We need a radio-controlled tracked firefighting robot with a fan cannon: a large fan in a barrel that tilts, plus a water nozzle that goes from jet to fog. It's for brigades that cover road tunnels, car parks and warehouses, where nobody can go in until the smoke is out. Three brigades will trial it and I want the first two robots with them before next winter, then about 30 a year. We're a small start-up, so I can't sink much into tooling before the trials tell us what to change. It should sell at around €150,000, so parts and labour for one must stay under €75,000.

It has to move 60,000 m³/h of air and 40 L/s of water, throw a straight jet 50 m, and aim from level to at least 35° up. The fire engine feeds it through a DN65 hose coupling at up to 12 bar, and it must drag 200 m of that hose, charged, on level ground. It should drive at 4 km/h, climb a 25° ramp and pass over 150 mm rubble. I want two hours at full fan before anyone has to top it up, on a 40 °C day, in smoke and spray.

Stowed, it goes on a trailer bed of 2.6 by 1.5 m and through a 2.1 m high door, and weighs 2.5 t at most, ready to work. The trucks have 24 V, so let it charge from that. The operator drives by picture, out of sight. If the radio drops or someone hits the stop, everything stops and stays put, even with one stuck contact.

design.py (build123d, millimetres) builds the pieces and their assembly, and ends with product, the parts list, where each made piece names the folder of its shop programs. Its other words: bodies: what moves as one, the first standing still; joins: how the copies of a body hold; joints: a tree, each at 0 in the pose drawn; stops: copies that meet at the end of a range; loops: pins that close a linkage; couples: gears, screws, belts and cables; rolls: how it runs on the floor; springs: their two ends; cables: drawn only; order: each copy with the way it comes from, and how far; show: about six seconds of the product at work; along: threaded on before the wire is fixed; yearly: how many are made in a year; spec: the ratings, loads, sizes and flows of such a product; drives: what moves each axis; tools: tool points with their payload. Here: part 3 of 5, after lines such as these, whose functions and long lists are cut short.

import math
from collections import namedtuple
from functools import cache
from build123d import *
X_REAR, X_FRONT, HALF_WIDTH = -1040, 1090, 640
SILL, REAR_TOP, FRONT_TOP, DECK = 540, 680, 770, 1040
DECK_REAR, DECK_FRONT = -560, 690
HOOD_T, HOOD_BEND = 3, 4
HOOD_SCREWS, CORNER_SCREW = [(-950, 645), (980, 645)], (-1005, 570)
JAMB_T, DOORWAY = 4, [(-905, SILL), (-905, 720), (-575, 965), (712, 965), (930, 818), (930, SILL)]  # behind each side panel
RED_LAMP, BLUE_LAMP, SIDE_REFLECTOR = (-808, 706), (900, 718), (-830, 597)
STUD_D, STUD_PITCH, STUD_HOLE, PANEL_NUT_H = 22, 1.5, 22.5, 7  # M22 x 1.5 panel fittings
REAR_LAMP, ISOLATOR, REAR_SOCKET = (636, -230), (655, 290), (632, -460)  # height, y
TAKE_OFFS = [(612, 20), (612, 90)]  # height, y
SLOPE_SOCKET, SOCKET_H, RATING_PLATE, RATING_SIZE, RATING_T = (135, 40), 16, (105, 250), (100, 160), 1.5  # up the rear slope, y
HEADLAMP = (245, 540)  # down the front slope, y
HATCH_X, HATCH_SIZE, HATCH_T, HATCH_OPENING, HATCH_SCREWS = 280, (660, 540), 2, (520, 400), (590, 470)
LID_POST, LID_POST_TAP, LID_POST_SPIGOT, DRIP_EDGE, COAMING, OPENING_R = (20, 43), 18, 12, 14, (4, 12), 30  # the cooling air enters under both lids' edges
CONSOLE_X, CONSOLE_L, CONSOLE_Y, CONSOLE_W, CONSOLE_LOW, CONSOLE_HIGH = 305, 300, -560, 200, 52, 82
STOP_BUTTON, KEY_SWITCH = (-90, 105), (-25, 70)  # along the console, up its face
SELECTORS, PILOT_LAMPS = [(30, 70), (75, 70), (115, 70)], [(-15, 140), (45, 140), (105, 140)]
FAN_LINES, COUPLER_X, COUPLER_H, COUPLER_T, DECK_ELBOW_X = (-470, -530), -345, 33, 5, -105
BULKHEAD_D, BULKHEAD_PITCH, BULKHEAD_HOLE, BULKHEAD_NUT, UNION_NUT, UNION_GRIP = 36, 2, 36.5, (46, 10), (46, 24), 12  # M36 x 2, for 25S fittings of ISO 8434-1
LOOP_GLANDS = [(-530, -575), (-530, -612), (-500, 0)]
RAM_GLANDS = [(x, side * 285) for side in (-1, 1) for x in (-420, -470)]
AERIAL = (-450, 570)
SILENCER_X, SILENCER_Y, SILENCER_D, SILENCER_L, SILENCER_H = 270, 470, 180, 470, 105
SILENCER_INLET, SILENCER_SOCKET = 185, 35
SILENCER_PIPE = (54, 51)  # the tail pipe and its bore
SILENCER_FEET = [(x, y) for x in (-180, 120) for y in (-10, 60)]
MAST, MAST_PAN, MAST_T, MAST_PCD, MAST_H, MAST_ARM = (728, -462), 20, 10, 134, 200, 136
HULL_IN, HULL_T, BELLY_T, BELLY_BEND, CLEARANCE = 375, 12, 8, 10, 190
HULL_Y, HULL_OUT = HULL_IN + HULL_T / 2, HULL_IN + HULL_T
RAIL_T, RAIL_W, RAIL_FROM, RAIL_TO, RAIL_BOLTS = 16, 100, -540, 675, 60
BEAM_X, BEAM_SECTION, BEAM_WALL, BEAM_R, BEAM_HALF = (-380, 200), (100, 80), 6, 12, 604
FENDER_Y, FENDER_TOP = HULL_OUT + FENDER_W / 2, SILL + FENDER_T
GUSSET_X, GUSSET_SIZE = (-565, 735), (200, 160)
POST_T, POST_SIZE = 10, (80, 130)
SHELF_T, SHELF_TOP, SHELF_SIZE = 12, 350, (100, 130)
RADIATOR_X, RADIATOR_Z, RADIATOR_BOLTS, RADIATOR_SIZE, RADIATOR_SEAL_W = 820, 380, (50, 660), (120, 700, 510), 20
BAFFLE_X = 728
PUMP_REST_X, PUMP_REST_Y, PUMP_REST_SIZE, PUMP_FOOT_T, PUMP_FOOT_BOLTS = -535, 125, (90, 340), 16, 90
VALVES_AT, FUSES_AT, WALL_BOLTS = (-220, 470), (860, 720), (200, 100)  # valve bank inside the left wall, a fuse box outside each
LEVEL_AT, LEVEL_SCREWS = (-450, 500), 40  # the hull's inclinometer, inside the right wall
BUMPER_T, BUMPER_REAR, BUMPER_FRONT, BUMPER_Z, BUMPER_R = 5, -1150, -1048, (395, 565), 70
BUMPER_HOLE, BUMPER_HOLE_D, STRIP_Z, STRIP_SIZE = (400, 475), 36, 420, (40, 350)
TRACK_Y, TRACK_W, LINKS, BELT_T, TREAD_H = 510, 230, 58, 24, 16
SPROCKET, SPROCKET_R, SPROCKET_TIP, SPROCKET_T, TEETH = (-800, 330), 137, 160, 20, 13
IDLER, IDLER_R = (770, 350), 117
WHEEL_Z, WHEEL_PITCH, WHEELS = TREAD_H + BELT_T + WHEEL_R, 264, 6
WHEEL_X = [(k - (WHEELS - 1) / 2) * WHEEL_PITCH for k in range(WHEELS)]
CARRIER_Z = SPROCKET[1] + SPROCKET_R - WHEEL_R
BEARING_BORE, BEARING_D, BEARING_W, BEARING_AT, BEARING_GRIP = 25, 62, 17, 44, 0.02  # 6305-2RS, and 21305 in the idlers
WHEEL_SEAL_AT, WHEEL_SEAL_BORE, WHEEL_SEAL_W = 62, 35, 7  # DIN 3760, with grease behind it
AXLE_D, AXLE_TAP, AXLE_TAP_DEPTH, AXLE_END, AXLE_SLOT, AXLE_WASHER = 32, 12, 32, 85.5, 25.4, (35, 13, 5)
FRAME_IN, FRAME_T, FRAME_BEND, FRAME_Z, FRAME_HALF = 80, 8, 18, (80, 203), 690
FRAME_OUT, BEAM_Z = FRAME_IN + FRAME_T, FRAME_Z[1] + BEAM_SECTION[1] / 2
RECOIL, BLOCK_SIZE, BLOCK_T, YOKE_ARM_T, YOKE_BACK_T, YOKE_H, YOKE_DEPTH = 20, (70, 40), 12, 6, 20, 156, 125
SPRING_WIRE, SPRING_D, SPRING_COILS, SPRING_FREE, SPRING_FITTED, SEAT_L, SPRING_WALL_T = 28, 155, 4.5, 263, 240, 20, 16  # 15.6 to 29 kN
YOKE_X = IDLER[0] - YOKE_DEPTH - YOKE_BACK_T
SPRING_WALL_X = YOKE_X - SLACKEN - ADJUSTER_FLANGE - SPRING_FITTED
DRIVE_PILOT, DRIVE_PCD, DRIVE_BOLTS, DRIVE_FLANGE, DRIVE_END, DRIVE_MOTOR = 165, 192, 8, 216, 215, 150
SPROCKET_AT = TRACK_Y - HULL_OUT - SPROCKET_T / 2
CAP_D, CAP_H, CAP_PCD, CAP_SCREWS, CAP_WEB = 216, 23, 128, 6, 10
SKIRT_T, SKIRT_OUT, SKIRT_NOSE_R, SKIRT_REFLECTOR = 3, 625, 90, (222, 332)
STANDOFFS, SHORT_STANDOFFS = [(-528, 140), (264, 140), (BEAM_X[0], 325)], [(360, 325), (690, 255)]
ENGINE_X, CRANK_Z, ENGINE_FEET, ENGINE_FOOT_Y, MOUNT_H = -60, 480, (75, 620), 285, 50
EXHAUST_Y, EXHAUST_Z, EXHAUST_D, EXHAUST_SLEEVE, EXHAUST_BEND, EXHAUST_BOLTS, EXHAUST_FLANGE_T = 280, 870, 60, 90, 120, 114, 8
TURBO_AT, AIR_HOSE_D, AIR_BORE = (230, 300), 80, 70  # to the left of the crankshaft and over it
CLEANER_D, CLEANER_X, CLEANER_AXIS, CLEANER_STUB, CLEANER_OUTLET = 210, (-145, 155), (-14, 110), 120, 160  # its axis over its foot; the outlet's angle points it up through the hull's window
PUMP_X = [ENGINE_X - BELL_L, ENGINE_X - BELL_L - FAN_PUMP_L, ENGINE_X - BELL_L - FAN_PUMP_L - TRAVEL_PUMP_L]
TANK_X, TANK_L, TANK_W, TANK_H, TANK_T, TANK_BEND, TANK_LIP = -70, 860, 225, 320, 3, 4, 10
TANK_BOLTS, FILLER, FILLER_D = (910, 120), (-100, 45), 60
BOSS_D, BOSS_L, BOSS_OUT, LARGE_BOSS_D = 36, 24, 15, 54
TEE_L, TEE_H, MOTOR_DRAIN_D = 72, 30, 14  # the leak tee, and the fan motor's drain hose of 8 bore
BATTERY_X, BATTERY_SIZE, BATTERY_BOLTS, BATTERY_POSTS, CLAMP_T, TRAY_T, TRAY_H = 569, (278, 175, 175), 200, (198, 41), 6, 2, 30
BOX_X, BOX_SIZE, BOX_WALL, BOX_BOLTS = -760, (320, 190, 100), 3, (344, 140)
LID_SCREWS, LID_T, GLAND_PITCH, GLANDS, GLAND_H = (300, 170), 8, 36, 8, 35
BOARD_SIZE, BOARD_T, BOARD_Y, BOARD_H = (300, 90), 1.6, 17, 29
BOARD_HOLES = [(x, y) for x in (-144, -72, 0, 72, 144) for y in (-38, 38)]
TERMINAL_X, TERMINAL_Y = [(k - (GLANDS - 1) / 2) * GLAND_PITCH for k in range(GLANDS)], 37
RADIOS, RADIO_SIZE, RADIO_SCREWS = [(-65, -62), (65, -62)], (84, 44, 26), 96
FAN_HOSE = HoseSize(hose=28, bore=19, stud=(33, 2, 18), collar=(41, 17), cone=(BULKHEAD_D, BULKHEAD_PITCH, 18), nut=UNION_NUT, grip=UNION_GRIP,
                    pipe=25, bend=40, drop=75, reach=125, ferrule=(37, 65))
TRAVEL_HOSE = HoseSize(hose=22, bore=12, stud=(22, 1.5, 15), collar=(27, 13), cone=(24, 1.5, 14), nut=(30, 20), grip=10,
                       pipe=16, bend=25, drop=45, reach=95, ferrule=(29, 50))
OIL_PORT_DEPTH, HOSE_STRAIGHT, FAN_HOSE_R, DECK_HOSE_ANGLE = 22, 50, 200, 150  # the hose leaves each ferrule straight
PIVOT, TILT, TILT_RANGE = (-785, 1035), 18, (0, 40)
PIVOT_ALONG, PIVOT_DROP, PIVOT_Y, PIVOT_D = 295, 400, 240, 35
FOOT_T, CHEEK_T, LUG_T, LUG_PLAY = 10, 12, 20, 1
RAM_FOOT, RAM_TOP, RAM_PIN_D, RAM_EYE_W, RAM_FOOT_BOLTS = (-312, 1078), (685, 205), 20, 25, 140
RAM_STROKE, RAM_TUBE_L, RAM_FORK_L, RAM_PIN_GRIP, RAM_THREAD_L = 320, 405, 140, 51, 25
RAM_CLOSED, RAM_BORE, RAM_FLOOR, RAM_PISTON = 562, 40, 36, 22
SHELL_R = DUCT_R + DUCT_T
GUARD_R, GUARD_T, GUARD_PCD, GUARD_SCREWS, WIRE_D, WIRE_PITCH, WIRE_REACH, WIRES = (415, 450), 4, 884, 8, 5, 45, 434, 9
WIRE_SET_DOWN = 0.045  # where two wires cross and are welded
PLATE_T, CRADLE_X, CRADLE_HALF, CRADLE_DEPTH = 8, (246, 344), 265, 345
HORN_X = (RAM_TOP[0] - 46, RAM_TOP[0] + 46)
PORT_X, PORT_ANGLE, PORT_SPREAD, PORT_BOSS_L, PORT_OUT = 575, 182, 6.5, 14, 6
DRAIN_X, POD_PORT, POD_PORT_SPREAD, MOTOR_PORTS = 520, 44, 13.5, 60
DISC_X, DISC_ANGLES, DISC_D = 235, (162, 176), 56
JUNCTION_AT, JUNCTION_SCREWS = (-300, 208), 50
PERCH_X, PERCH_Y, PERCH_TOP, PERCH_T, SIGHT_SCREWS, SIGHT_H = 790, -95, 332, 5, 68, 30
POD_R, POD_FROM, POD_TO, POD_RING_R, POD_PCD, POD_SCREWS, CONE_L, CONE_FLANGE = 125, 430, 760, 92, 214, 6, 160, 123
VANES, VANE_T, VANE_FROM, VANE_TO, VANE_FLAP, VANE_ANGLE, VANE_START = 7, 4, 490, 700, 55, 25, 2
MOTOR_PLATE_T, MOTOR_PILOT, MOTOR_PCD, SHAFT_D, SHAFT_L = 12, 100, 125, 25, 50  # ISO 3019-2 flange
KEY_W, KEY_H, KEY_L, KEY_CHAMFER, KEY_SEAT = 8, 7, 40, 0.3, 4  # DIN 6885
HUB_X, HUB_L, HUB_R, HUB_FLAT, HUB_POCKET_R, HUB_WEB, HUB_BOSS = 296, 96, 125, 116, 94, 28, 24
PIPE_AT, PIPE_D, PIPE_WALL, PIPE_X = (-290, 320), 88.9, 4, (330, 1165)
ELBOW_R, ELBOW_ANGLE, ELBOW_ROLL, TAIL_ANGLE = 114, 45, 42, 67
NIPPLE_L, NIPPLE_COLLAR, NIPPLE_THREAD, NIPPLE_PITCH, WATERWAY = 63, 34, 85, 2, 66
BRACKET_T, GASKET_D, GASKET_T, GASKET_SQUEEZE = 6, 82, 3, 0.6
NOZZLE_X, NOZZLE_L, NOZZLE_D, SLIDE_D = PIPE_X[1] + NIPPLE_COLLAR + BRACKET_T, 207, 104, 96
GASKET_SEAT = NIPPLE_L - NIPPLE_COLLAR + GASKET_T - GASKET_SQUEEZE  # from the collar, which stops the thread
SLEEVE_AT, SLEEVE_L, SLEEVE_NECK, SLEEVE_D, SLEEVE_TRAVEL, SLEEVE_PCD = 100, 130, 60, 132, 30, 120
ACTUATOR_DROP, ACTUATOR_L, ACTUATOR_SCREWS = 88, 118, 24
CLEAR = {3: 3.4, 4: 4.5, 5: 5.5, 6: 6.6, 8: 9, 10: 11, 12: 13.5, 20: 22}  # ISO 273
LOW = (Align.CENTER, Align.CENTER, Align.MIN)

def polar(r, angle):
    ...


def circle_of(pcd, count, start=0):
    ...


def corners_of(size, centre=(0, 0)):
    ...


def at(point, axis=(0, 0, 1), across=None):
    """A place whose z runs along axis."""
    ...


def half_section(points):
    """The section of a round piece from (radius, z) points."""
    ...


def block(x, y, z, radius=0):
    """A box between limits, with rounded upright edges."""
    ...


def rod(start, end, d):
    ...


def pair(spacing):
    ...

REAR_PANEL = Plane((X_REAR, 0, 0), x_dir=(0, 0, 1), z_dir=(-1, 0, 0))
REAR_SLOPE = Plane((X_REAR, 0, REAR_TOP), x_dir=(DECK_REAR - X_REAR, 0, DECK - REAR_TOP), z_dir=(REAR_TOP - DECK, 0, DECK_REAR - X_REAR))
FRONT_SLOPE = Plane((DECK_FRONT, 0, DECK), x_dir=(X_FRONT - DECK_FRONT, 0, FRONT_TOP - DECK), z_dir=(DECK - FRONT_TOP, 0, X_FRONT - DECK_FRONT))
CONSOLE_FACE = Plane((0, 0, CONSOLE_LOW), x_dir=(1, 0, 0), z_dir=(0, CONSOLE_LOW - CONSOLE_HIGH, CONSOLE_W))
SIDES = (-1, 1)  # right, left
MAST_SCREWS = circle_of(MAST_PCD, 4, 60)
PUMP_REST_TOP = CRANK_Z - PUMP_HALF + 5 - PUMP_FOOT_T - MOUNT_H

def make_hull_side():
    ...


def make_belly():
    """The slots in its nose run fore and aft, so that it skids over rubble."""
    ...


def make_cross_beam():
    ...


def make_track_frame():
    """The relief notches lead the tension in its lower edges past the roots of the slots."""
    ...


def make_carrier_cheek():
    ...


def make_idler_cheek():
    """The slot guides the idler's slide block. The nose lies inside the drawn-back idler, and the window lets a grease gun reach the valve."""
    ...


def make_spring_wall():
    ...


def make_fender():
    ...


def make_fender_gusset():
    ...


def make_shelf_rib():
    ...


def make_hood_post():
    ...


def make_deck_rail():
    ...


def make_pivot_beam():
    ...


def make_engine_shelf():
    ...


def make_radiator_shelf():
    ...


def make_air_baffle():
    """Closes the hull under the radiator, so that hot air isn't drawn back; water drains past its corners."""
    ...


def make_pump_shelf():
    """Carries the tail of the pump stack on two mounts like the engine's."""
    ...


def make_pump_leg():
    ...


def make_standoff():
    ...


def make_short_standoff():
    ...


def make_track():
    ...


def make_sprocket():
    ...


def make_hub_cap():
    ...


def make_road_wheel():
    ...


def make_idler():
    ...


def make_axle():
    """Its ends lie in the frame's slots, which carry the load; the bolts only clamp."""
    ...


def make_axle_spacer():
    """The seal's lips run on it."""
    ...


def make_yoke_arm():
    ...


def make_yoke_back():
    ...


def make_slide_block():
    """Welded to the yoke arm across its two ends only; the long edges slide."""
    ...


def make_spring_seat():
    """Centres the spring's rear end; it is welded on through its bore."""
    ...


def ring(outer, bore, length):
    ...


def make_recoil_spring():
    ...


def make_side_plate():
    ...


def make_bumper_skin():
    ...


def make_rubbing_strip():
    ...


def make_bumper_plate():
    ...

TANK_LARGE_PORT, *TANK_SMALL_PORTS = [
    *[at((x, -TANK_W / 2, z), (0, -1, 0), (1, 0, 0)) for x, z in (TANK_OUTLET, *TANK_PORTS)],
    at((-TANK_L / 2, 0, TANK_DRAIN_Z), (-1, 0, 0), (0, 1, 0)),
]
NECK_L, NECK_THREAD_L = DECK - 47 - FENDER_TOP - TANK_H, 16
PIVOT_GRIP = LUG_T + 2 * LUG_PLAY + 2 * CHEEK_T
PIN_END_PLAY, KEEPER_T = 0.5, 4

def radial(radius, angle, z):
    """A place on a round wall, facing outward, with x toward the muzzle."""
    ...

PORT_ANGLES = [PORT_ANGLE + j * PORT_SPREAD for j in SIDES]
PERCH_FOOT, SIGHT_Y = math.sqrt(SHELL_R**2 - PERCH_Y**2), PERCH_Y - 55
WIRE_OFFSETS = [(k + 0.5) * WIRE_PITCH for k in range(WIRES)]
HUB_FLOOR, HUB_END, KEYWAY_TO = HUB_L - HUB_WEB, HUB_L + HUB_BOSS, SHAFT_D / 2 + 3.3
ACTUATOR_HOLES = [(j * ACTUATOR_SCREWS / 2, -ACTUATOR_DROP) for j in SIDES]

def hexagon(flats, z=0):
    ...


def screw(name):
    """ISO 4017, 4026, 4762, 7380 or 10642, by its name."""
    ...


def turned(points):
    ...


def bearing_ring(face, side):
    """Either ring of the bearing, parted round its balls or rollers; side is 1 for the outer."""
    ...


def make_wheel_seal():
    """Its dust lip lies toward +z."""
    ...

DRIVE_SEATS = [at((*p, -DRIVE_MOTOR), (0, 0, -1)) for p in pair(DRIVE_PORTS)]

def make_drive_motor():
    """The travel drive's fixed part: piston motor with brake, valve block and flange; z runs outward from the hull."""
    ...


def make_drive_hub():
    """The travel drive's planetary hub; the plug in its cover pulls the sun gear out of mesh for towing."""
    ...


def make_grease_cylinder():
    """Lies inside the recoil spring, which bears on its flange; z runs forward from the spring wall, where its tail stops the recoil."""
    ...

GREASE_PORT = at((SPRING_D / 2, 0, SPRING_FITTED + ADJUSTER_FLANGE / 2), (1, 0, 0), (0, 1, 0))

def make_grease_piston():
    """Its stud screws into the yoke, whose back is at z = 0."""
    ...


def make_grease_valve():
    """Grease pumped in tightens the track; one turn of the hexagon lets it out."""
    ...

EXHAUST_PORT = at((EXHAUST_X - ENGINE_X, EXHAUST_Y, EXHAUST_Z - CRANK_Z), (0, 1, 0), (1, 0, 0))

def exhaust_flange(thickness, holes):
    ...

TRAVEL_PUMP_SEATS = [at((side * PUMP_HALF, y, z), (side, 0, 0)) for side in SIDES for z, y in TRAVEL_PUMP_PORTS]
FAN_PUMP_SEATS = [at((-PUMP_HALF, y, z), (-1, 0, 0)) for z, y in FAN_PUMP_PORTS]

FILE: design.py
def make_radiator():
    """Water radiator and oil cooler in one pack, with the fan's shroud."""
    fan, deep, wide, top = CRANK_Z + 180 - RADIATOR_Z, RADIATOR_SIZE[0] / 2, RADIATOR_SIZE[1] / 2, RADIATOR_SIZE[2]
    with BuildPart() as part:
        add([block((-deep, deep), (50 - wide, wide - 50), (0, top)), block((-deep, deep), (-wide, wide), (0, 6)), block((-deep, deep), (-wide, wide), (70, top)),
             block((deep - RADIATOR_SEAL_W, deep), (-wide, wide), (0, top)), rod((-deep - 60, 0, fan), (-deep, 0, fan), 456)])
        add(rod((-deep - 60, 0, fan), (-deep, 0, fan), 450), mode=Mode.SUBTRACT)
        add(rod((-30, 0, top), (-30, 0, top + 30), 55))
        with Locations(*corners_of(RADIATOR_BOLTS)):
            Cylinder(CLEAR[10] / 2, 6, align=LOW, mode=Mode.SUBTRACT)
        with Locations((deep, 0, 265)), GridLocations(0, 28, 1, 20):
            Box(8, 14, 420, mode=Mode.SUBTRACT)
    return part.part


def make_radiator_seal():
    """Closes the gaps to the hull's sides and the roof, so that no hot air returns to the fan; drawn as squeezed, by a third."""
    front, wide = RADIATOR_SIZE[0] / 2, RADIATOR_SIZE[1] / 2
    with BuildPart() as part:
        add(block((front - RADIATOR_SEAL_W, front), (-HULL_IN, HULL_IN), (0, DECK - RADIATOR_Z)))
        add(block((0, front), (-wide, wide), (0, RADIATOR_SIZE[2])), mode=Mode.SUBTRACT)
        split(bisect_by=Plane(FRONT_SLOPE.offset(-HOOD_T).origin - (RADIATOR_X, 0, RADIATOR_Z), z_dir=FRONT_SLOPE.z_dir), keep=Keep.BOTTOM)
    return part.part


EXHAUST_RUN = SILENCER_Y - EXHAUST_Y - EXHAUST_BEND


def make_exhaust_hose():
    """From the flange along z, then up toward -y into the silencer's socket; the sleeve covers all but its ends."""
    bore, rise = EXHAUST_D - 4, DECK - EXHAUST_Z - EXHAUST_BEND
    bend = at((0, 0, EXHAUST_RUN), (0, 0, 1), (0, -1, 0))
    end = bend * bend_end(EXHAUST_BEND, 90)
    with BuildPart() as part:
        add(exhaust_flange(EXHAUST_FLANGE_T, CLEAR[8]))
        Hole(bore / 2)
        add([ring(EXHAUST_D, bore, 20), Pos(0, 0, 20) * ring(EXHAUST_SLEEVE, bore, EXHAUST_RUN - 20), bend * bent_tube(EXHAUST_SLEEVE, bore, EXHAUST_BEND, 90),
             end * ring(EXHAUST_SLEEVE, bore, rise - SILENCER_SOCKET - 5), end * ring(EXHAUST_D, bore, rise - 5)])
    return part.part


def wall_unit(depth, spools=0):
    """A unit on a 6 mm foot that bolts to the hull's side."""
    with BuildPart() as part:
        with BuildSketch():
            RectangleRounded(WALL_BOLTS[0] + 24, WALL_BOLTS[1] + 24, 8)
            with Locations(*corners_of(WALL_BOLTS)):
                Circle(CLEAR[8] / 2, mode=Mode.SUBTRACT)
        extrude(amount=6)
        add(block((-82, 82), (-50, 50), (6, depth), 6))
        for k in range(spools):
            add(rod((54 * (k - 1), 0, depth), (54 * (k - 1), 0, depth + 45), 40))
    return part.part


def make_valve_bank():
    return wall_unit(70, 3)


def make_fuse_box():
    return wall_unit(65)


def make_battery():
    length, width, height = BATTERY_SIZE
    with BuildPart() as part:
        add(block((-length / 2, length / 2), (-width / 2, width / 2), (0, height), 8))
        chamfer(part.edges().group_by(Axis.Z)[0], 3)
        with Locations(*[(j * BATTERY_POSTS[0] / 2, BATTERY_POSTS[1], height) for j in SIDES]):
            Cylinder(9, 20, align=LOW)
    return part.part


def footed():
    """The foot that control box and air cleaner have in common."""
    with BuildSketch() as foot:
        RectangleRounded(BOX_BOLTS[0] + 22, BOX_BOLTS[1] + 22, 8)
        with Locations(*corners_of(BOX_BOLTS)):
            Circle(CLEAR[8] / 2, mode=Mode.SUBTRACT)
    return foot.sketch


CLEANER_PORTS = [at((x, *CLEANER_AXIS), (0, *polar(1, angle))) for x, angle in ((-60, 90), (90, CLEANER_OUTLET))]  # in, out


def make_air_cleaner():
    with BuildPart() as part:
        extrude(footed(), amount=BOX_WALL)
        add([rod(*[(x, *CLEANER_AXIS) for x in CLEANER_X], CLEANER_D), *[block((x - 15, x + 15), (-64, 36), (BOX_WALL, 50)) for x in (-80, 90)]])
        with Locations(*CLEANER_PORTS):
            Cylinder(AIR_BORE / 2, CLEANER_STUB, align=LOW)
    return part.part


def make_control_box():
    """Die-cast IP65 enclosure with tapped pillars; eight glands are in the wall toward +y, and one in each end wall."""
    length, width, height = BOX_SIZE
    radio_holes = [(x + j * RADIO_SCREWS / 2, y) for x, y in RADIOS for j in SIDES]
    with BuildPart() as part:
        extrude(footed(), amount=BOX_WALL)
        add(block((-length / 2, length / 2), (-width / 2, width / 2), (0, height), 8))
        add(block((BOX_WALL - length / 2, length / 2 - BOX_WALL), (BOX_WALL - width / 2, width / 2 - BOX_WALL), (BOX_WALL, height), 5), mode=Mode.SUBTRACT)
        with Locations(*[(*p, height - 20) for p in corners_of(LID_SCREWS)]):
            Box(16, 16, 20, align=LOW)
        with Locations(*[(*p, height) for p in corners_of(LID_SCREWS)]):
            Hole(5 / 2, 16)
        for points, d in (([(x, y + BOARD_Y) for x, y in BOARD_HOLES], 3), (radio_holes, 4)):
            with Locations(*[(*p, BOX_WALL) for p in points]):
                Cylinder(d + 0.5, BOARD_H - BOX_WALL, align=LOW)
                Cylinder(d / 2, BOARD_H - BOX_WALL, align=LOW, mode=Mode.SUBTRACT)
        with Locations(*BOX_GLANDS):
            Hole(STUD_HOLE / 2, BOX_WALL)
    return part.part


BOX_GLANDS = [*[at((x, BOX_SIZE[1] / 2, GLAND_H), (0, 1, 0), (0, 0, 1)) for x in TERMINAL_X], *[at((j * BOX_SIZE[0] / 2, -50, 78), (j, 0, 0), (0, 0, 1)) for j in SIDES]]


def make_control_lid():
    with BuildPart() as part:
        with BuildSketch():
            RectangleRounded(*BOX_SIZE[:2], 8)
            with Locations(*corners_of(LID_SCREWS)):
                Circle(CLEAR[5] / 2, mode=Mode.SUBTRACT)
        extrude(amount=LID_T)
    return part.part


def eared_box(size, screws, d):
    """A small sealed unit with two ears, 3 mm thick."""
    with BuildPart() as part:
        with BuildSketch():
            SlotCenterToCenter(screws, 3 * d)
            with Locations(*[(j * screws / 2, 0) for j in SIDES]):
                Circle(CLEAR[d] / 2, mode=Mode.SUBTRACT)
        extrude(amount=3)
        add(block((-size[0] / 2, size[0] / 2), (-size[1] / 2, size[1] / 2), (0, size[2]), 4))
    return part.part


def fitting(profile, tail=18, bore=0, d=STUD_D):
    """A round panel fitting: its head as (radius, z) from the panel outward, on a threaded stud."""
    return turned([(bore / 2, -tail), (d / 2, -tail), (d / 2, 0), *profile, (bore / 2, profile[-1][1])])


def make_gland():
    return fitting([(14, 0), (14, 5), (12, 5), (12, 18), (9, 24)], 13, 14)


def make_socket():
    return fitting([(17, 0), (17, 6), (14, 8), (14, 16), (11, 18)])


def make_charging_socket():
    """Flat, under a flap: the barrel's rim passes 25 mm over it with the rams at their ends."""
    with BuildPart() as part:
        add(fitting([(26, 0), (26, 4), (21, 5), (21, SOCKET_H - 4), (17, SOCKET_H)]))
        add(block((18, 32), (-10, 10), (0, SOCKET_H - 3), 2))  # the flap's hinge
    return part.part


def make_take_off():
    return fitting([(16, 0), (16, 10), (13, 10), (13, 16), (19, 18), (19, 42), (14, 46)])


def make_quick_coupler():
    return fitting([(23, 0), (23, 14), (16, 14), (16, 55), (20, 57), (20, 80), (18, 82), (18, 92), (22, 94), (22, 135), (15, 138), (15, 150), (18, 152), (18, 210)], BULKHEAD_TAIL, d=BULKHEAD_D)


def make_aerial():
    return fitting([(16, 0), (16, 12), (10, 30), (7, 130), (4, 134)])


def make_stop_button():
    return fitting([(15, 0), (15, 12), (10, 12), (10, 20), (20, 22), (20, 30), (14, 35)], 30)


def make_pilot_lamp():
    return fitting([(14.5, 0), (14.5, 5), (11, 6), (10, 12), (5, 15)], 30)


def switch(lever, width, height, tail=30):
    with BuildPart() as part:
        add(fitting([(15, 0), (15, 8), (12, 10)], tail))
        add(block((-width / 2, width / 2), (-14, lever), (9, height), 2))
    return part.part


def make_selector():
    return switch(14, 7, 26)


def make_key_switch():
    return switch(14, 5, 34)


def make_isolator():
    return switch(120, 20, 28)


def make_rear_lamp():
    return fitting([(66, 0), (68, 4), (68, 22), (60, 28), (48, 28), (48, 20)])


def make_rear_lens():
    return turned([(0, 20), (47, 20), (47, 44), (40, 56), (22, 64), (0, 66)])


def make_side_lamp():
    with BuildPart() as part:
        add([block((-52, 52), (-45, 45), (0, 14), 12), rod((0, 0, -16), (0, 0, 0), STUD_D)])
    return part.part


def make_side_lens():
    with BuildPart() as part:
        add(block((-46, 46), (-39, 39), (14, 32), 12))
        fillet(part.edges().group_by(Axis.Z)[-1], 7)
    return part.part


HEADLAMP_PLACE = Pos(0, 0, 72) * Rot(0, 90 - math.degrees(math.atan2(DECK - FRONT_TOP, X_FRONT - DECK_FRONT)), 0)


def make_headlamp():
    with BuildPart() as part:
        add(fitting([(18, 0), (18, 6), (12, 8), (12, 45)]))
        add(HEADLAMP_PLACE * turned([(0, -60), (25, -57), (42, -42), (48, -20), (50, 40), (52, 42), (52, 55), (46, 55), (46, 48), (0, 48)]))
    return part.part


def make_headlamp_lens():
    with BuildPart() as part:
        add(HEADLAMP_PLACE * turned([(0, 48), (45.5, 48), (45.5, 54), (25, 59), (0, 60)]))
    return part.part


def elbow(spout, tail):
    """A bulkhead elbow, 19 bore, whose spout with the hose's ferrule points to -x; it is pushed in, and its nut turns."""
    with BuildPart() as part:
        add(fitting([(22, 0), (22, 7), (16, 8), (16, COUPLER_H + 10), (10, COUPLER_H + 16)], tail, d=BULKHEAD_D))
        add([rod((0, 0, COUPLER_H), (-25, 0, COUPLER_H), 28), rod((-22, 0, COUPLER_H), (-spout, 0, COUPLER_H), 35)])
    return part.part


BULKHEAD_TAIL = 30
PORT_TAIL = PORT_BOSS_L + BULKHEAD_NUT[1] + UNION_GRIP + 3


def make_deck_elbow():
    return elbow(45, BULKHEAD_TAIL)


def make_port_elbow():
    return elbow(70, PORT_TAIL)


def make_union_nut():
    """Draws a 25 x 3 pipe's cutting ring into the elbow, whose end is at z = 0."""
    flats, length = UNION_NUT
    with BuildPart() as part:
        extrude(hexagon(flats, UNION_GRIP), amount=-length)
        Hole(25.2 / 2)
        Cylinder(BULKHEAD_D / 2, UNION_GRIP, align=LOW, mode=Mode.SUBTRACT)
    return part.part


def port_adapter(size):
    """A straight stud, whose collar seals on the port's face at z = 0."""
    (stud_d, _, stud_l), (flats, collar), (cone_d, _, cone_l) = size.stud, size.collar, size.cone
    top = collar + cone_l
    with BuildPart() as part:
        revolve(half_section([(0, -stud_l), (stud_d / 2 - 1, -stud_l), (stud_d / 2, 1 - stud_l), (stud_d / 2, 0), (cone_d / 2, 0), (cone_d / 2, top - 1), (cone_d / 2 - 1, top), (0, top)]), Axis.Z)
        extrude(hexagon(flats), amount=collar)
        Hole(size.bore / 2)
    return part.part


def make_fan_adapter():
    return port_adapter(FAN_HOSE)


def make_travel_adapter():
    return port_adapter(TRAVEL_HOSE)


def hose_end(size):
    """A crimped 90 degree hose end, whose ferrule points along x; it is pushed into a cone that ends at z = 0, and its nut turns."""
    (flats, nut_l), (ferrule_d, ferrule_l) = size.nut, size.ferrule
    neck = size.drop - size.bend
    outlet = at((0, 0, size.drop), (1, 0, 0), (0, 0, -1))
    with BuildPart() as part:
        extrude(hexagon(flats, -size.grip), amount=nut_l)
        Cylinder(size.pipe / 2, neck, align=LOW)
        Hole(size.bore / 2)
        add(rod((0, 0, -size.grip), (0, 0, 0), size.cone[0]), mode=Mode.SUBTRACT)
        add(Pos(0, 0, neck) * bent_tube(size.pipe, size.bore, size.bend, 90))
        add(outlet * Pos(0, 0, size.bend) * ring(size.pipe, size.bore, size.reach - ferrule_l - size.bend))
        add(outlet * Pos(0, 0, size.reach - ferrule_l) * ring(ferrule_d, size.bore, ferrule_l))
    return part.part


def make_fan_hose_end():
    return hose_end(FAN_HOSE)


def make_travel_hose_end():
    return hose_end(TRAVEL_HOSE)


def make_hose_nipple():
    return fitting([(16, 0), (16, 9), (12, 9), (12, 20), (17, 22), (17, 45)], bore=16)


TEE_ENDS = [(*p, TEE_H) for p in pair(TEE_L)]


def make_leak_tee():
    with BuildPart() as part:
        add([fitting([(16, 0), (16, 9), (12, 9), (12, TEE_H)], bore=16), rod(*TEE_ENDS, 26)])
        add([rod((0, 0, 0), (0, 0, TEE_H), 16), rod(*TEE_ENDS, 12)], mode=Mode.SUBTRACT)
    return part.part


def make_suction_strainer(barb=38, bore=30):
    """Its gauze stands in the tank, and a stop cock outside."""
    with BuildPart() as part:
        add(fitting([(23, 0), (23, 10), (21, 10), (21, 42), (barb / 2, 44), (barb / 2, 70)], bore=bore, d=BULKHEAD_D))
        add([Pos(0, 0, -150) * ring(32, 30, 132), rod((0, 0, -152), (0, 0, -150), 32), rod((0, 18, 26), (0, 32, 26), 10), block((-30, 8), (30, 34), (20, 32))])
    return part.part


def make_return_filter():
    with BuildPart() as part:
        add(fitting([(16, 0), (16, 25)]))
        add([block((-45, 45), (-25, 25), (24, 110), 8), rod((0, -24, 68), (0, -175, 68), 94)])
    return part.part


def make_filler_cap():
    r = FILLER_D / 2
    with BuildPart() as part:
        revolve(half_section([(0, 0), (r, 0), (r, -NECK_THREAD_L + 3), (r + 8, -NECK_THREAD_L + 3), (r + 8, 6), (r + 4, 10), (0, 10)]), Axis.Z)
        add(block((-25, 25), (-5, 5), (10, 26), 4))  # grip
    return part.part


def make_silencer():
    r, half, h = SILENCER_D / 2, SILENCER_L / 2, SILENCER_H
    pipe, bore = [d / 2 for d in SILENCER_PIPE]
    with BuildPart() as part:
        add(at((0, 0, h), (1, 0, 0)) * turned([(0, -half), (r - 25, -half), (r - 6, 10 - half), (r, 28 - half), (r, half - 75), (r + 3, half - 75), (r + 3, half - 45), (r, half - 45), (r, half - 28),
                                               (r - 6, half - 10), (r - 25, half), (pipe, half), (pipe, half + 75), (bore, half + 75), (bore, half - 20), (0, half - 20)]))
        add([rod((SILENCER_INLET, 0, -SILENCER_SOCKET), (SILENCER_INLET, 0, h), EXHAUST_D + 4), rod((SILENCER_INLET, 0, 4 - SILENCER_SOCKET), (SILENCER_INLET, 0, 24 - SILENCER_SOCKET), EXHAUST_D + 8)])
        add(rod((SILENCER_INLET, 0, -SILENCER_SOCKET), (SILENCER_INLET, 0, 10), EXHAUST_D + 0.4), mode=Mode.SUBTRACT)
        for x in sorted({x for x, _ in SILENCER_FEET}):
            add([block((x - 18, x + 18), (-60, 78), (0, 10), 6), block((x - 18, x + 18), (5, 45), (0, h - 40)), block((x - 18, x + 18), (-55, -25), (0, h - 40))])
        with Locations(*SILENCER_FEET):
            Cylinder(8 / 2, 10, align=LOW, mode=Mode.SUBTRACT)
    return part.part


def make_mast_base():
    with BuildPart() as part:
        revolve(half_section([(0, 0), (75, 0), (75, 8), (56, 8), (56, 16), (30, 16), (30, 50), (0, 50)]), Axis.Z)
        with Locations(*MAST_SCREWS):
            Cylinder(CLEAR[6] / 2, 8, align=LOW, mode=Mode.SUBTRACT)
    return part.part


def make_mast_column():
    with BuildPart() as part:
        revolve(half_section([(30.05, 16.1), (58, 16.1), (58, MAST_H + 56), (54, MAST_H + 60), (0, MAST_H + 60), (0, 50.1), (30.05, 50.1)]), Axis.Z)
        add(rod((0, -20, MAST_H), (0, -60, MAST_H), 30.1), mode=Mode.SUBTRACT)
    return part.part


def make_mast_camera():
    with BuildPart() as part:
        add(block((-50, 50), (-MAST_ARM - 48, -MAST_ARM + 48), (-95, 150), 16))
        add([rod((0, -20.1, 0), (0, -60, 0), 30), rod((0, -58.2, 0), (0, -MAST_ARM, 0), 52)])
        add(rod((0, -MAST_ARM, 132), (0, -MAST_ARM, 150), 72), mode=Mode.SUBTRACT)
    return part.part


def make_sight_camera():
    with BuildPart() as part:
        add([block((-20, 20), (-43, 43), (0, 4), 6), block((-15, 15), (-13, 13), (0, 12)), rod((-35, 0, SIGHT_H), (60, 0, SIGHT_H), 48)])
        add(rod((52, 0, SIGHT_H), (60, 0, SIGHT_H), 38), mode=Mode.SUBTRACT)
        with Locations(*[(0, j * SIGHT_SCREWS / 2) for j in SIDES]):
            Cylinder(CLEAR[5] / 2, 4, align=LOW, mode=Mode.SUBTRACT)
    return part.part


def make_ram_barrel():
    """z runs from the foot pin to the rod, with the feed pipe and counterbalance valve behind; the piston stops on the floor and on the gland."""
    bore, gland = RAM_BORE / 2 + 0.05, RAM_FLOOR + RAM_PISTON + RAM_STROKE
    with BuildPart() as part:
        revolve(half_section([(0, 27), (25, 27), (25, RAM_TUBE_L - 40), (29, RAM_TUBE_L - 38), (29, RAM_TUBE_L - 4), (25, RAM_TUBE_L), (12.55, RAM_TUBE_L), (12.55, gland),
                              (bore, gland), (bore, RAM_FLOOR), (0, RAM_FLOOR)]), Axis.Z)
        add([rod((0, -RAM_EYE_W / 2, 0), (0, RAM_EYE_W / 2, 0), 42), block((-18, 18), (-RAM_EYE_W / 2, RAM_EYE_W / 2), (0, 28))])
        add(rod((0, -RAM_EYE_W, 0), (0, RAM_EYE_W, 0), RAM_PIN_D), mode=Mode.SUBTRACT)
        add([block((-55, -21), (-20, 20), (55, 110)), rod((-40, 0, 105), (-40, 0, RAM_TUBE_L - 20), 12), block((-48, -21), (-9, 9), (RAM_TUBE_L - 32, RAM_TUBE_L - 12))])
    return part.part


def make_ram_rod():
    """The rod with its piston, and its fork, hang from the top pin."""
    end = RAM_FLOOR - RAM_CLOSED
    with BuildPart() as part:
        add([rod((0, 0, -RAM_FORK_L), (0, 0, end), 25), rod((0, 0, end), (0, 0, end + RAM_PISTON), RAM_BORE), rod((0, 0, -RAM_FORK_L), (0, 0, RAM_THREAD_L - RAM_FORK_L), 20)])
    return part.part


def make_ram_fork():
    half, gap = RAM_PIN_GRIP / 2, LUG_T / 2 + 0.5
    with BuildPart() as part:
        add([rod((0, -half, 0), (0, half, 0), 42), block((-21, 21), (-half, half), (-62, 0)), rod((0, 0, -60), (0, 0, -RAM_FORK_L), 40)])
        add([block((-30, 30), (-gap, gap), (-40, 30)), rod((0, -half, 0), (0, half, 0), RAM_PIN_D), rod((0, 0, -RAM_FORK_L), (0, 0, RAM_THREAD_L + 5 - RAM_FORK_L), 20)], mode=Mode.SUBTRACT)
    return part.part


SHAFT_END = HUB_X + HUB_END - SHAFT_L - POD_FROM
KEY_PLACE = at((SHAFT_D / 2 - KEY_SEAT, 0, SHAFT_END + SHAFT_L / 2), (1, 0, 0), (0, 0, 1))


def make_fan_motor():
    """The origin is the middle of its flange's face; the shaft points to -z."""
    with BuildPart() as part:
        add([block((-62, 62), (-62, 62), (0, 18), 16), rod((0, 0, -9), (0, 0, 0), MOTOR_PILOT - 0.05), rod((0, 0, 18), (0, 0, 125), 104), block((-64, 55), (-58, 58), (117, 175), 14)])
        add([rod((-50, y, PORT_X - POD_FROM), (-70, y, PORT_X - POD_FROM), 50) for y, _ in pair(MOTOR_PORTS)])  # SAE 3/4 flange ports
        add(rod((0, 0, -9), (0, 0, 60), 32.1), mode=Mode.SUBTRACT)
        with Locations(*circle_of(MOTOR_PCD, 4, 45)):
            Cylinder(10 / 2, 18, align=LOW, mode=Mode.SUBTRACT)
    return part.part


def make_fan_shaft():
    with BuildPart() as part:
        revolve(half_section([(0, SHAFT_END + 22), (4, SHAFT_END + 22), (4, SHAFT_END), (SHAFT_D / 2 - 1, SHAFT_END), (SHAFT_D / 2, SHAFT_END + 1), (SHAFT_D / 2, SHAFT_END + SHAFT_L), (16, SHAFT_END + SHAFT_L), (16, 59.9), (0, 59.9)]), Axis.Z)
        with BuildSketch(Plane(KEY_PLACE)):
            SlotOverall(KEY_L, KEY_W)
        extrude(amount=KEY_H, mode=Mode.SUBTRACT)
    return part.part


def bend_end(radius, angle):
    """Where a bend ends that leaves the origin along z and turns toward x."""
    return Pos(radius, 0, 0) * Rot(0, angle, 0) * Pos(-radius, 0, 0)


def bent_tube(outer, bore, radius, angle):
    with BuildPart() as part:
        with BuildSketch():
            Circle(outer / 2)
            Circle(bore / 2, mode=Mode.SUBTRACT)
        revolve(axis=Axis((radius, 0, 0), (0, 1, 0)), revolution_arc=angle)
    return part.part


def make_pipe_elbow():
    return bent_tube(PIPE_D, PIPE_D - 2 * PIPE_WALL, ELBOW_R, ELBOW_ANGLE)


COUPLING_L, TAIL_R, TAIL_L, TAIL_THREAD, TAIL_SPIGOT = 62, 48, 35, 76, 14


def make_hose_coupling():
    return turned([(NIPPLE_THREAD / 2, 0), (54, 0), (54, 12), (62, 16), (62, 32), (57, 33), (57, 38), (62, 39), (62, 52), (50, COUPLING_L), (TAIL_THREAD / 2, COUPLING_L),
                   (TAIL_THREAD / 2, COUPLING_L - TAIL_SPIGOT), (WATERWAY / 2, COUPLING_L - TAIL_SPIGOT), (WATERWAY / 2, GASKET_SEAT), (NIPPLE_THREAD / 2, GASKET_SEAT)])


def make_hose_tail():
    with BuildPart() as part:
        add([Pos(0, 0, -TAIL_SPIGOT) * ring(TAIL_THREAD, WATERWAY, TAIL_SPIGOT), bent_tube(82, WATERWAY, TAIL_R, TAIL_ANGLE)])
        add(bend_end(TAIL_R, TAIL_ANGLE) * ring(82, WATERWAY, TAIL_L))
    return part.part


def make_actuator_case():
    with BuildPart() as part:
        add([block((-20, 20), (-20, 20), (0, 70), 12), rod((0, 0, 70), (0, 0, ACTUATOR_L), 30)])
        add([rod((0, 0, 72), (0, 0, ACTUATOR_L), 12.1), *[rod((x, 0, 0), (x, 0, 12), 5) for x, _ in ACTUATOR_HOLES]], mode=Mode.SUBTRACT)
    return part.part


LUG_AT = SLEEVE_AT + SLEEVE_NECK - BRACKET_T


def make_actuator_rod():
    return turned([(0, 104), (6, 104), (6, LUG_AT), (3, LUG_AT), (3, LUG_AT - 14), (0, LUG_AT - 14)])


# ================================================================ places
X, Y, Z = Vector(1, 0, 0), Vector(0, 1, 0), Vector(0, 0, 1)


def upright(x, y, z):
    """For a plate drawn in side view."""
    return at((x, y, z), -Y, X)


def across(x, y, z, side=1):
    """For a plate drawn in end view; side -1 turns it to the other side."""
    return at((x, y, z), X * side, Y * side)


def outward(side, x, y, z):
    return at((x, side * y, z), Y * side, X * -side)


def station(x, side=1):
    return BARREL * across(x, 0, 0, side)


def spot(place, *point):
    return (place * Pos(*point)).position


def heading(place, *way):
    return spot(place, *way) - place.position


def barrel_at(tilt):
    return Pos(PIVOT[0], 0, PIVOT[1]) * Rot(0, -tilt, 0) * Pos(-PIVOT_ALONG, 0, PIVOT_DROP)


def ram_line(tilt):
    return spot(barrel_at(tilt), RAM_TOP[0], 0, RAM_TOP[1]) - Vector(RAM_FOOT[0], 0, RAM_FOOT[1])


FLIP = Rot(180, 0, 0)
BARREL, RAM_LINE = barrel_at(TILT), ram_line(TILT)
AIM, UP = heading(BARREL, 1, 0, 0), heading(BARREL, 0, 0, 1)
WHEEL_PLACES = [upright(x, side * TRACK_Y, z) for side in SIDES for x, z in [*[(x, WHEEL_Z) for x in WHEEL_X], *[(x, CARRIER_Z) for x in BEAM_X]]]
IDLER_PLACES = [upright(IDLER[0], side * TRACK_Y, IDLER[1]) for side in SIDES]
AXLE_ENDS = [place * end for place in WHEEL_PLACES + IDLER_PLACES for end in (Pos(), FLIP)]
WHEEL_ENDS, IDLER_ENDS = AXLE_ENDS[:-4], AXLE_ENDS[-4:]
DRIVES = [outward(side, SPROCKET[0], HULL_OUT, SPROCKET[1]) for side in SIDES]
SPRINGS = [across(SPRING_WALL_X, side * TRACK_Y, IDLER[1]) for side in SIDES]
ADJUSTERS = [place * Rot(0, 0, 90 - 90 * side) for place, side in zip(SPRINGS, SIDES)]
PUMP_RESTS = [Pos(PUMP_REST_X, side * PUMP_REST_Y, PUMP_REST_TOP) for side in SIDES]
SHELVES = [Pos(ENGINE_X + x, side * ENGINE_FOOT_Y, SHELF_TOP) * Rot(0, 0, 90 - 90 * side) for side in SIDES for x in ENGINE_FEET]
BELL, PUMPS = across(ENGINE_X, 0, CRANK_Z), [across(x, 0, CRANK_Z) for x in PUMP_X]
RADIATOR = Pos(RADIATOR_X, 0, RADIATOR_Z)
VALVES, FUSE_BOXES = outward(1, VALVES_AT[0], HULL_IN, VALVES_AT[1]) * FLIP, [outward(side, FUSES_AT[0], HULL_OUT, FUSES_AT[1]) for side in SIDES]
EARTH = at((VALVES_AT[0] + WALL_BOLTS[0] / 2, -HULL_IN, VALVES_AT[1] + WALL_BOLTS[1] / 2), Y, X)
TANKS = [Pos(TANK_X, side * FENDER_Y, FENDER_TOP) * Rot(0, 0, 90 - 90 * side) for side in SIDES]
TANK_BOSSES = [tank * port * Pos(0, 0, BOSS_OUT) for tank in TANKS for port in TANK_SMALL_PORTS]  # fuel: return, spare, drain; oil: return, leak oil, drain
LEAK_TEE = TANK_BOSSES[4] * Rot(0, 0, 90)
OUTLETS = [tank * TANK_LARGE_PORT * Pos(0, 0, BOSS_OUT) for tank in TANKS]
EXHAUST = Pos(ENGINE_X, 0, CRANK_Z) * EXHAUST_PORT
BATTERIES = [Pos(BATTERY_X, side * FENDER_Y, FENDER_TOP + TRAY_T) * Rot(0, 0, 90 - 90 * side) for side in SIDES]
BOX, CLEANER = [Pos(BOX_X, side * FENDER_Y, FENDER_TOP) for side in SIDES]
BOARD, RADIO_PLACES = BOX * Pos(0, BOARD_Y, BOARD_H), [BOX * Pos(*p, BOARD_H) for p in RADIOS]
CONSOLE, SILENCER = Pos(CONSOLE_X, CONSOLE_Y, DECK), Pos(SILENCER_X, SILENCER_Y, DECK)
LID_EDGE = DECK + LID_POST[1] + HATCH_T - DRIP_EDGE

ON_CONSOLE, ON_SLOPE, ON_PANEL = CONSOLE * CONSOLE_FACE.location, REAR_SLOPE.location, REAR_PANEL.location
MAST_PLACE = Pos(*MAST, DECK + MAST_T)
MAST_HEAD = MAST_PLACE * Rot(0, 0, MAST_PAN) * Pos(0, 0, MAST_H)
RAMS = [at((RAM_FOOT[0], side * HULL_Y, RAM_FOOT[1]), RAM_LINE, Y.cross(RAM_LINE)) for side in SIDES]
RAM_HEADS = [ram * Pos(0, 0, RAM_LINE.length) for ram in RAMS]
PIVOT_PINS = [outward(side, PIVOT[0], PIVOT_Y + PIVOT_GRIP / 2, PIVOT[1]) for side in SIDES]
RAM_PINS = [outward(side, p.position.X, HULL_Y + RAM_PIN_GRIP / 2, p.position.Z) for ends in (RAMS, RAM_HEADS) for side, p in zip(SIDES, ends)]
PIN_TIPS = [p * Pos(0, 0, -grip - PIN_END_PLAY) * FLIP for pins, grip in ((PIVOT_PINS, PIVOT_GRIP), (RAM_PINS, RAM_PIN_GRIP)) for p in pins]
PORTS = [station(0) * radial(SHELL_R + PORT_OUT, angle, PORT_X) for angle in PORT_ANGLES]
GROMMETS = [station(0) * radial(r, PORT_ANGLE, DRAIN_X) for r in (POD_R, SHELL_R)]
VANE_PLACES = [station(0) * radial(0, VANE_START + k * 360 / VANES, 0) for k in range(VANES)]
HUB, MOTOR, GUARD = station(HUB_X), station(POD_FROM), station(0) * FLIP
WIRE_PLACES = [[GUARD * Rot(0, 0, 90 * layer) * at((j * offset, 0, GUARD_T + WIRE_D / 2 + layer * (WIRE_D - WIRE_SET_DOWN)), Y, X) for layer in (0, 1) for j in SIDES] for offset in WIRE_OFFSETS]
NOZZLE, ELBOW = BARREL * across(NOZZLE_X, *PIPE_AT), BARREL * at((PIPE_X[0], *PIPE_AT), -X, (0, *polar(1, 180 + ELBOW_ROLL)))
INLET = ELBOW * bend_end(ELBOW_R, ELBOW_ANGLE)
HOSE_WAY, INLET_WAY = Vector(0.58, -0.41, -0.70), heading(INLET, 0, 0, 1)
TAIL = at(spot(INLET, 0, 0, NIPPLE_COLLAR + COUPLING_L), INLET_WAY, HOSE_WAY - INLET_WAY * HOSE_WAY.dot(INLET_WAY))
ACTUATOR = NOZZLE * Pos(0, -ACTUATOR_DROP, 0)
NIPPLES = [INLET, BARREL * across(PIPE_X[1], *PIPE_AT)]
JUNCTION = station(HORN_X[0] - PLATE_T / 2) * Pos(JUNCTION_AT) * FLIP
# The tilt is the difference between two inclinometers, on the barrel and on the hull, and so holds on any slope.
# Of each, the output for pitch is wired: on the barrel that about the line of its screws, on the hull that about the wall's normal
INCLINOMETERS = [station(CRADLE_X[1] + PLATE_T / 2) * Pos(0, 16 - CRADLE_DEPTH), at((LEVEL_AT[0], -HULL_IN, LEVEL_AT[1]), Y, X)]
SIGHT = BARREL * Pos(PERCH_X, SIGHT_Y, PERCH_TOP)

# Fittings on an M22 stud, each held by a nut behind its panel
FITTINGS = {
    "Side lamp": [outward(side, x, HALF_WIDTH, z) for x, z in (RED_LAMP, BLUE_LAMP) for side in SIDES],
    "Rear lamp": [ON_PANEL * Pos(REAR_LAMP)],
    "Headlamp": [FRONT_SLOPE.location * Pos(HEADLAMP[0], side * HEADLAMP[1]) for side in SIDES],
    "Isolator": [ON_PANEL * Pos(ISOLATOR)],
    "Remote socket": [ON_PANEL * Pos(REAR_SOCKET)],
    "Charging socket": [ON_SLOPE * Pos(SLOPE_SOCKET)],
    "Oil take-off": [ON_PANEL * Pos(p) for p in TAKE_OFFS],
    "Stop button": [ON_CONSOLE * Pos(STOP_BUTTON)],
    "Key switch": [ON_CONSOLE * Pos(KEY_SWITCH)],
    "Selector": [ON_CONSOLE * Pos(p) for p in SELECTORS],
    "Pilot lamp": [ON_CONSOLE * Pos(p) for p in PILOT_LAMPS],
    "Deck gland": [Pos(*p, DECK) for p in LOOP_GLANDS + RAM_GLANDS],
    "Aerial": [Pos(*AERIAL, DECK)],
    "Box gland": [BOX * place for place in BOX_GLANDS],
}
PANEL_T = {"Box gland": BOX_WALL}
STUDS = [(name, k + 1, place) for name, places in FITTINGS.items() for k, place in enumerate(places)]

# The fan lines' bulkhead fittings, each with a lock nut behind its wall
DECK_ELBOWS, COUPLERS = [Pos(DECK_ELBOW_X, y, DECK) for y in FAN_LINES], [across(COUPLER_X - COUPLER_T / 2, y, DECK + COUPLER_H, -1) for y in FAN_LINES]
BULKHEADS = [(name, k + 1, place, wall) for name, places, wall in (("Deck elbow", DECK_ELBOWS, HOOD_T), ("Quick coupler", COUPLERS, COUPLER_T), ("Port elbow", PORTS, PORT_BOSS_L))
             for k, place in enumerate(places)]


def on_adapter(port, size, way):
    """The place of a hose end on a port's adapter, with its ferrule along way."""
    return at(spot(port, 0, 0, size.collar[1] + size.cone[2]), heading(port, 0, 0, 1), way)


def ferrule(end, size):
    """Where the hose leaves a hose end, and which way."""
    return spot(end, size.reach, 0, size.drop), heading(end, 1, 0, 0)


def fan_line(port, deck_elbow):
    """The hose ends at pump and deck, and the corner that both point at, so that the hose bends in one plane."""
    upper = at(spot(deck_elbow, 0, 0, -BULKHEAD_TAIL), -Z, polar(1, DECK_HOSE_ANGLE))
    knee, (mouth, way) = spot(on_adapter(port, FAN_HOSE, Z), 0, 0, FAN_HOSE.drop), ferrule(upper, FAN_HOSE)
    corner = mouth + way * ((knee.Y - mouth.Y) / way.Y)
    return on_adapter(port, FAN_HOSE, corner - knee), upper, corner


def travel_line(pump_port, drive_port):
    """The hose ends at pump and drive; both point up and back, square to the line between them."""
    way = (pump_port.position - drive_port.position).cross(Y)
    return [on_adapter(port, TRAVEL_HOSE, way) for port in (pump_port, drive_port)]


# The closed circuits under the hood; on each side the inner travel hose comes first
FAN_OUTLETS, TRAVEL_OUTLETS = [PUMPS[0] * seat for seat in FAN_PUMP_SEATS], [PUMPS[1] * seat for seat in TRAVEL_PUMP_SEATS]
DRIVE_INLETS = [drive * seat for drive, side in zip(DRIVES, SIDES) for seat in DRIVE_SEATS[::side]]
FAN_RUNS = [fan_line(*ends) for ends in zip(FAN_OUTLETS, DECK_ELBOWS)]
TRAVEL_RUNS = [travel_line(*ends) for ends in zip(TRAVEL_OUTLETS, DRIVE_INLETS)]
TRAVEL_PORTS = [port for ends in zip(TRAVEL_OUTLETS, DRIVE_INLETS) for port in ends]

SCREWS = {
    "Axle bolt": "ISO4017 M12x35", "Idler bolt": "ISO4017 M12x40", "Draw bolt": "ISO4017 M20x90", "Drive screw": "ISO4762 M12x30", "Sprocket screw": "ISO4762 M10x35",
    "Hub cap screw": "ISO4762 M8x25", "Side plate screw": "ISO7380 M8x16", "Bumper bolt": "ISO4017 M12x20", "Bell bolt": "ISO4017 M10x30", "Pump bolt": "ISO4017 M12x30",
    "Engine bolt": "ISO4017 M12x30", "Radiator bolt": "ISO4017 M10x20", "Wall bolt": "ISO4017 M8x16", "Fender bolt": "ISO4017 M8x12", "Battery bolt": "ISO4017 M8x200",
    "Board screw": "ISO4762 M3x8", "Radio screw": "ISO4762 M4x10", "Lid screw": "ISO4762 M5x20", "Hood screw": "ISO7380 M10x20", "Hatch screw": "ISO7380 M8x16",
    "Silencer bolt": "ISO4017 M8x12", "Deck bolt": "ISO4017 M12x30", "Mast screw": "ISO4762 M6x16", "Keeper bolt": "ISO4017 M8x20", "Motor screw": "ISO4762 M10x25",
    "Pod screw": "ISO4762 M8x20", "Blade screw": "ISO10642 M8x25", "Shaft screw": "ISO4762 M8x25", "Spinner screw": "ISO7380 M6x12", "Guard screw": "ISO7380 M6x16",
    "Spider screw": "ISO4762 M8x30 A4", "Baffle screw": "ISO4762 M8x50 A4", "Lug screw": "ISO4762 M4x12", "Actuator screw": "ISO4762 M5x16", "Rod screw": "ISO4762 M6x16",
    "Sensor screw": "ISO4762 M5x10", "Flywheel bolt": "ISO4017 M10x25", "Cover screw": "ISO7380 M8x16", "Cone screw": "ISO7380 M8x10", "Earth bolt": "ISO4017 M8x12",
    "Pump foot bolt": "ISO4017 M12x35", "Exhaust bolt": "ISO4017 M8x20 A4", "Corner screw": "ISO7380 M6x10", "Balance screw": "ISO4026 M8x12",
}
PLAIN_SCREWS = ("Exhaust bolt", "Guard screw", "Earth bolt", "Board screw", "Radio screw", "Lid screw")  # all others have a locking patch


def each(places, piece):
    return [place * piece for place in places]


def screws(name, places):
    return each(places, screw(SCREWS[name]))


def pattern(places, points, z=0):
    return [place * Pos(*point, z) for place in places for point in points]


def lifted(places, z):
    return [place * Pos(0, 0, z) for place in places]


if __name__ == "__main__":
    assembly = Compound(children=[
        Pos() * make_belly(),  # Belly-1
        *each([upright(0, side * HULL_Y, 0) for side in SIDES], make_hull_side()),  # Hull side
        *each([upright(x, 0, BEAM_Z) for x in BEAM_X], make_cross_beam()),  # Cross beam
        *each([Pos(0, side * TRACK_Y, 0) for side in SIDES], make_track_frame()),  # Track frame
        *each([upright(x, side * TRACK_Y + j * (FRAME_IN + FRAME_T / 2), CARRIER_Z) for side in SIDES for x in BEAM_X for j in SIDES], make_carrier_cheek()),  # Carrier cheek
        *each([upright(0, side * TRACK_Y + j * (FRAME_OUT + FRAME_T / 2), 0) for side in SIDES for j in SIDES], make_idler_cheek()),  # Idler cheek
        *each(lifted(SPRINGS, -SPRING_WALL_T / 2), make_spring_wall()),  # Spring wall
        *each([Pos(0, -FENDER_Y, FENDER_TOP) * FLIP, Pos(0, FENDER_Y, SILL)], make_fender()),  # Fender
        *each([across(x, side * HULL_OUT, FENDER_TOP, side) for side in SIDES for x in GUSSET_X], make_fender_gusset()),  # Fender gusset
        *each([upright(x, side * (HALF_WIDTH - HOOD_T - JAMB_T - POST_T / 2), z) for side in SIDES for x, z in HOOD_SCREWS], make_hood_post()),  # Hood post
        *each([Pos(0, side * HULL_Y, DECK - HOOD_T - RAIL_T) for side in SIDES], make_deck_rail()),  # Deck rail
        ON_SLOPE * Pos(0, 0, -HOOD_T - RAIL_T) * make_pivot_beam(),  # Pivot beam-1
        *each(lifted(SHELVES, -SHELF_T), make_engine_shelf()),  # Engine shelf
        *each([shelf * at((0, HULL_IN - ENGINE_FOOT_Y, -SHELF_T), X, -Y) for shelf in SHELVES], make_shelf_rib()),  # Shelf rib
        RADIATOR * Pos(0, 0, -SHELF_T) * make_radiator_shelf(),  # Radiator shelf-1
        across(BAFFLE_X, 0, CLEARANCE + BELLY_T) * make_air_baffle(),  # Air baffle-1
        *each([upright(PUMP_REST_X, side * (PUMP_REST_SIZE[1] / 2 - 12), CLEARANCE + BELLY_T) for side in SIDES], make_pump_leg()),  # Pump leg
        Pos(PUMP_REST_X, 0, PUMP_REST_TOP - SHELF_T) * make_pump_shelf(),  # Pump shelf-1
        *each([outward(side, x, TRACK_Y + FRAME_OUT, z) for side in SIDES for x, z in STANDOFFS], make_standoff()),  # Stand-off
        *each([outward(side, x, TRACK_Y + FRAME_OUT + FRAME_T, z) for side in SIDES for x, z in SHORT_STANDOFFS], make_short_standoff()),  # Short stand-off

        *each([upright(0, side * TRACK_Y, 0) for side in SIDES], make_track()),  # Track
        *each(WHEEL_PLACES, make_road_wheel()),  # Road wheel
        *each(IDLER_PLACES, make_idler()),  # Idler
        *each(WHEEL_PLACES + IDLER_PLACES, make_axle()),  # Axle
        *each(lifted(WHEEL_ENDS, BEARING_AT), bearing_ring(BEARING_BORE, -1)),  # Bearing inner ring
        *each(lifted(WHEEL_ENDS, BEARING_AT), bearing_ring(BEARING_D, 1)),  # Bearing outer ring
        *each(lifted(IDLER_ENDS, BEARING_AT), bearing_ring(BEARING_BORE, -1)),  # Roller bearing inner ring
        *each(lifted(IDLER_ENDS, BEARING_AT), bearing_ring(BEARING_D, 1)),  # Roller bearing outer ring
        *each(lifted(AXLE_ENDS, WHEEL_SEAL_AT), make_wheel_seal()),  # Wheel seal
        *each(lifted(AXLE_ENDS, BEARING_AT + BEARING_W), make_axle_spacer()),  # Axle spacer
        *each(lifted(WHEEL_ENDS, FRAME_OUT), ring(*AXLE_WASHER)),  # Axle washer
        *screws("Axle bolt", lifted(WHEEL_ENDS, FRAME_OUT + AXLE_WASHER[2])),  # Axle bolt
        *each(lifted(IDLER_ENDS, FRAME_IN + YOKE_ARM_T / 2), make_yoke_arm()),  # Yoke arm
        *each(lifted(SPRINGS, YOKE_X - SPRING_WALL_X + YOKE_BACK_T / 2), make_yoke_back()),  # Yoke back
        *each(lifted(IDLER_ENDS, FRAME_IN + YOKE_ARM_T + BLOCK_T / 2), make_slide_block()),  # Slide block
        *screws("Idler bolt", lifted(IDLER_ENDS, FRAME_IN + YOKE_ARM_T + BLOCK_T)),  # Idler bolt
        *each(SPRINGS, make_spring_seat()),  # Spring seat
        *each(SPRINGS, make_recoil_spring()),  # Recoil spring
        *screws("Draw bolt", [place * FLIP for place in lifted(SPRINGS, -SPRING_WALL_T)]),  # Draw bolt
        *each(ADJUSTERS, make_grease_cylinder()),  # Grease cylinder
        *each(lifted(ADJUSTERS, YOKE_X - SPRING_WALL_X), make_grease_piston()),  # Grease piston
        *each([place * GREASE_PORT for place in ADJUSTERS], make_grease_valve()),  # Grease valve
        *each(DRIVES, make_drive_motor()),  # Drive motor
        *each(DRIVES, make_drive_hub()),  # Drive hub
        *screws("Drive screw", [place * FLIP for place in pattern(DRIVES, circle_of(DRIVE_PCD, DRIVE_BOLTS), -HULL_T)]),  # Drive screw
        *each(lifted(DRIVES, SPROCKET_AT), make_sprocket()),  # Sprocket
        *screws("Sprocket screw", pattern(DRIVES, circle_of(DRIVE_PCD, DRIVE_BOLTS), SPROCKET_AT + SPROCKET_T)),  # Sprocket screw
        *each(lifted(DRIVES, DRIVE_END), make_hub_cap()),  # Hub cap
        *screws("Hub cap screw", pattern(DRIVES, circle_of(CAP_PCD, CAP_SCREWS), DRIVE_END + CAP_WEB)),  # Hub cap screw
        *each([upright(0, side * (SKIRT_OUT - SKIRT_T / 2), 0) for side in SIDES], make_side_plate()),  # Side plate
        *screws("Side plate screw", [outward(side, x, SKIRT_OUT, z) for side in SIDES for x, z in STANDOFFS + SHORT_STANDOFFS]),  # Side plate screw
        *each([outward(side, x, y, z) for side in SIDES for (x, z), y in ((SIDE_REFLECTOR, HALF_WIDTH), (SKIRT_REFLECTOR, SKIRT_OUT))], turned([(0, 0), (DISC_D / 2, 0), (DISC_D / 2, 2), (DISC_D / 2 - 2, 3), (0, 3)])),  # Reflector

        Pos(0, 0, BUMPER_Z[0]) * make_bumper_skin(),  # Bumper skin-1
        at((BUMPER_REAR, 0, STRIP_Z), -X, Z) * make_rubbing_strip(),  # Rubbing strip-1
        *each([Pos(0, 0, BUMPER_Z[0]), Pos(0, 0, BUMPER_Z[1] - BUMPER_T)], make_bumper_plate()),  # Bumper plate
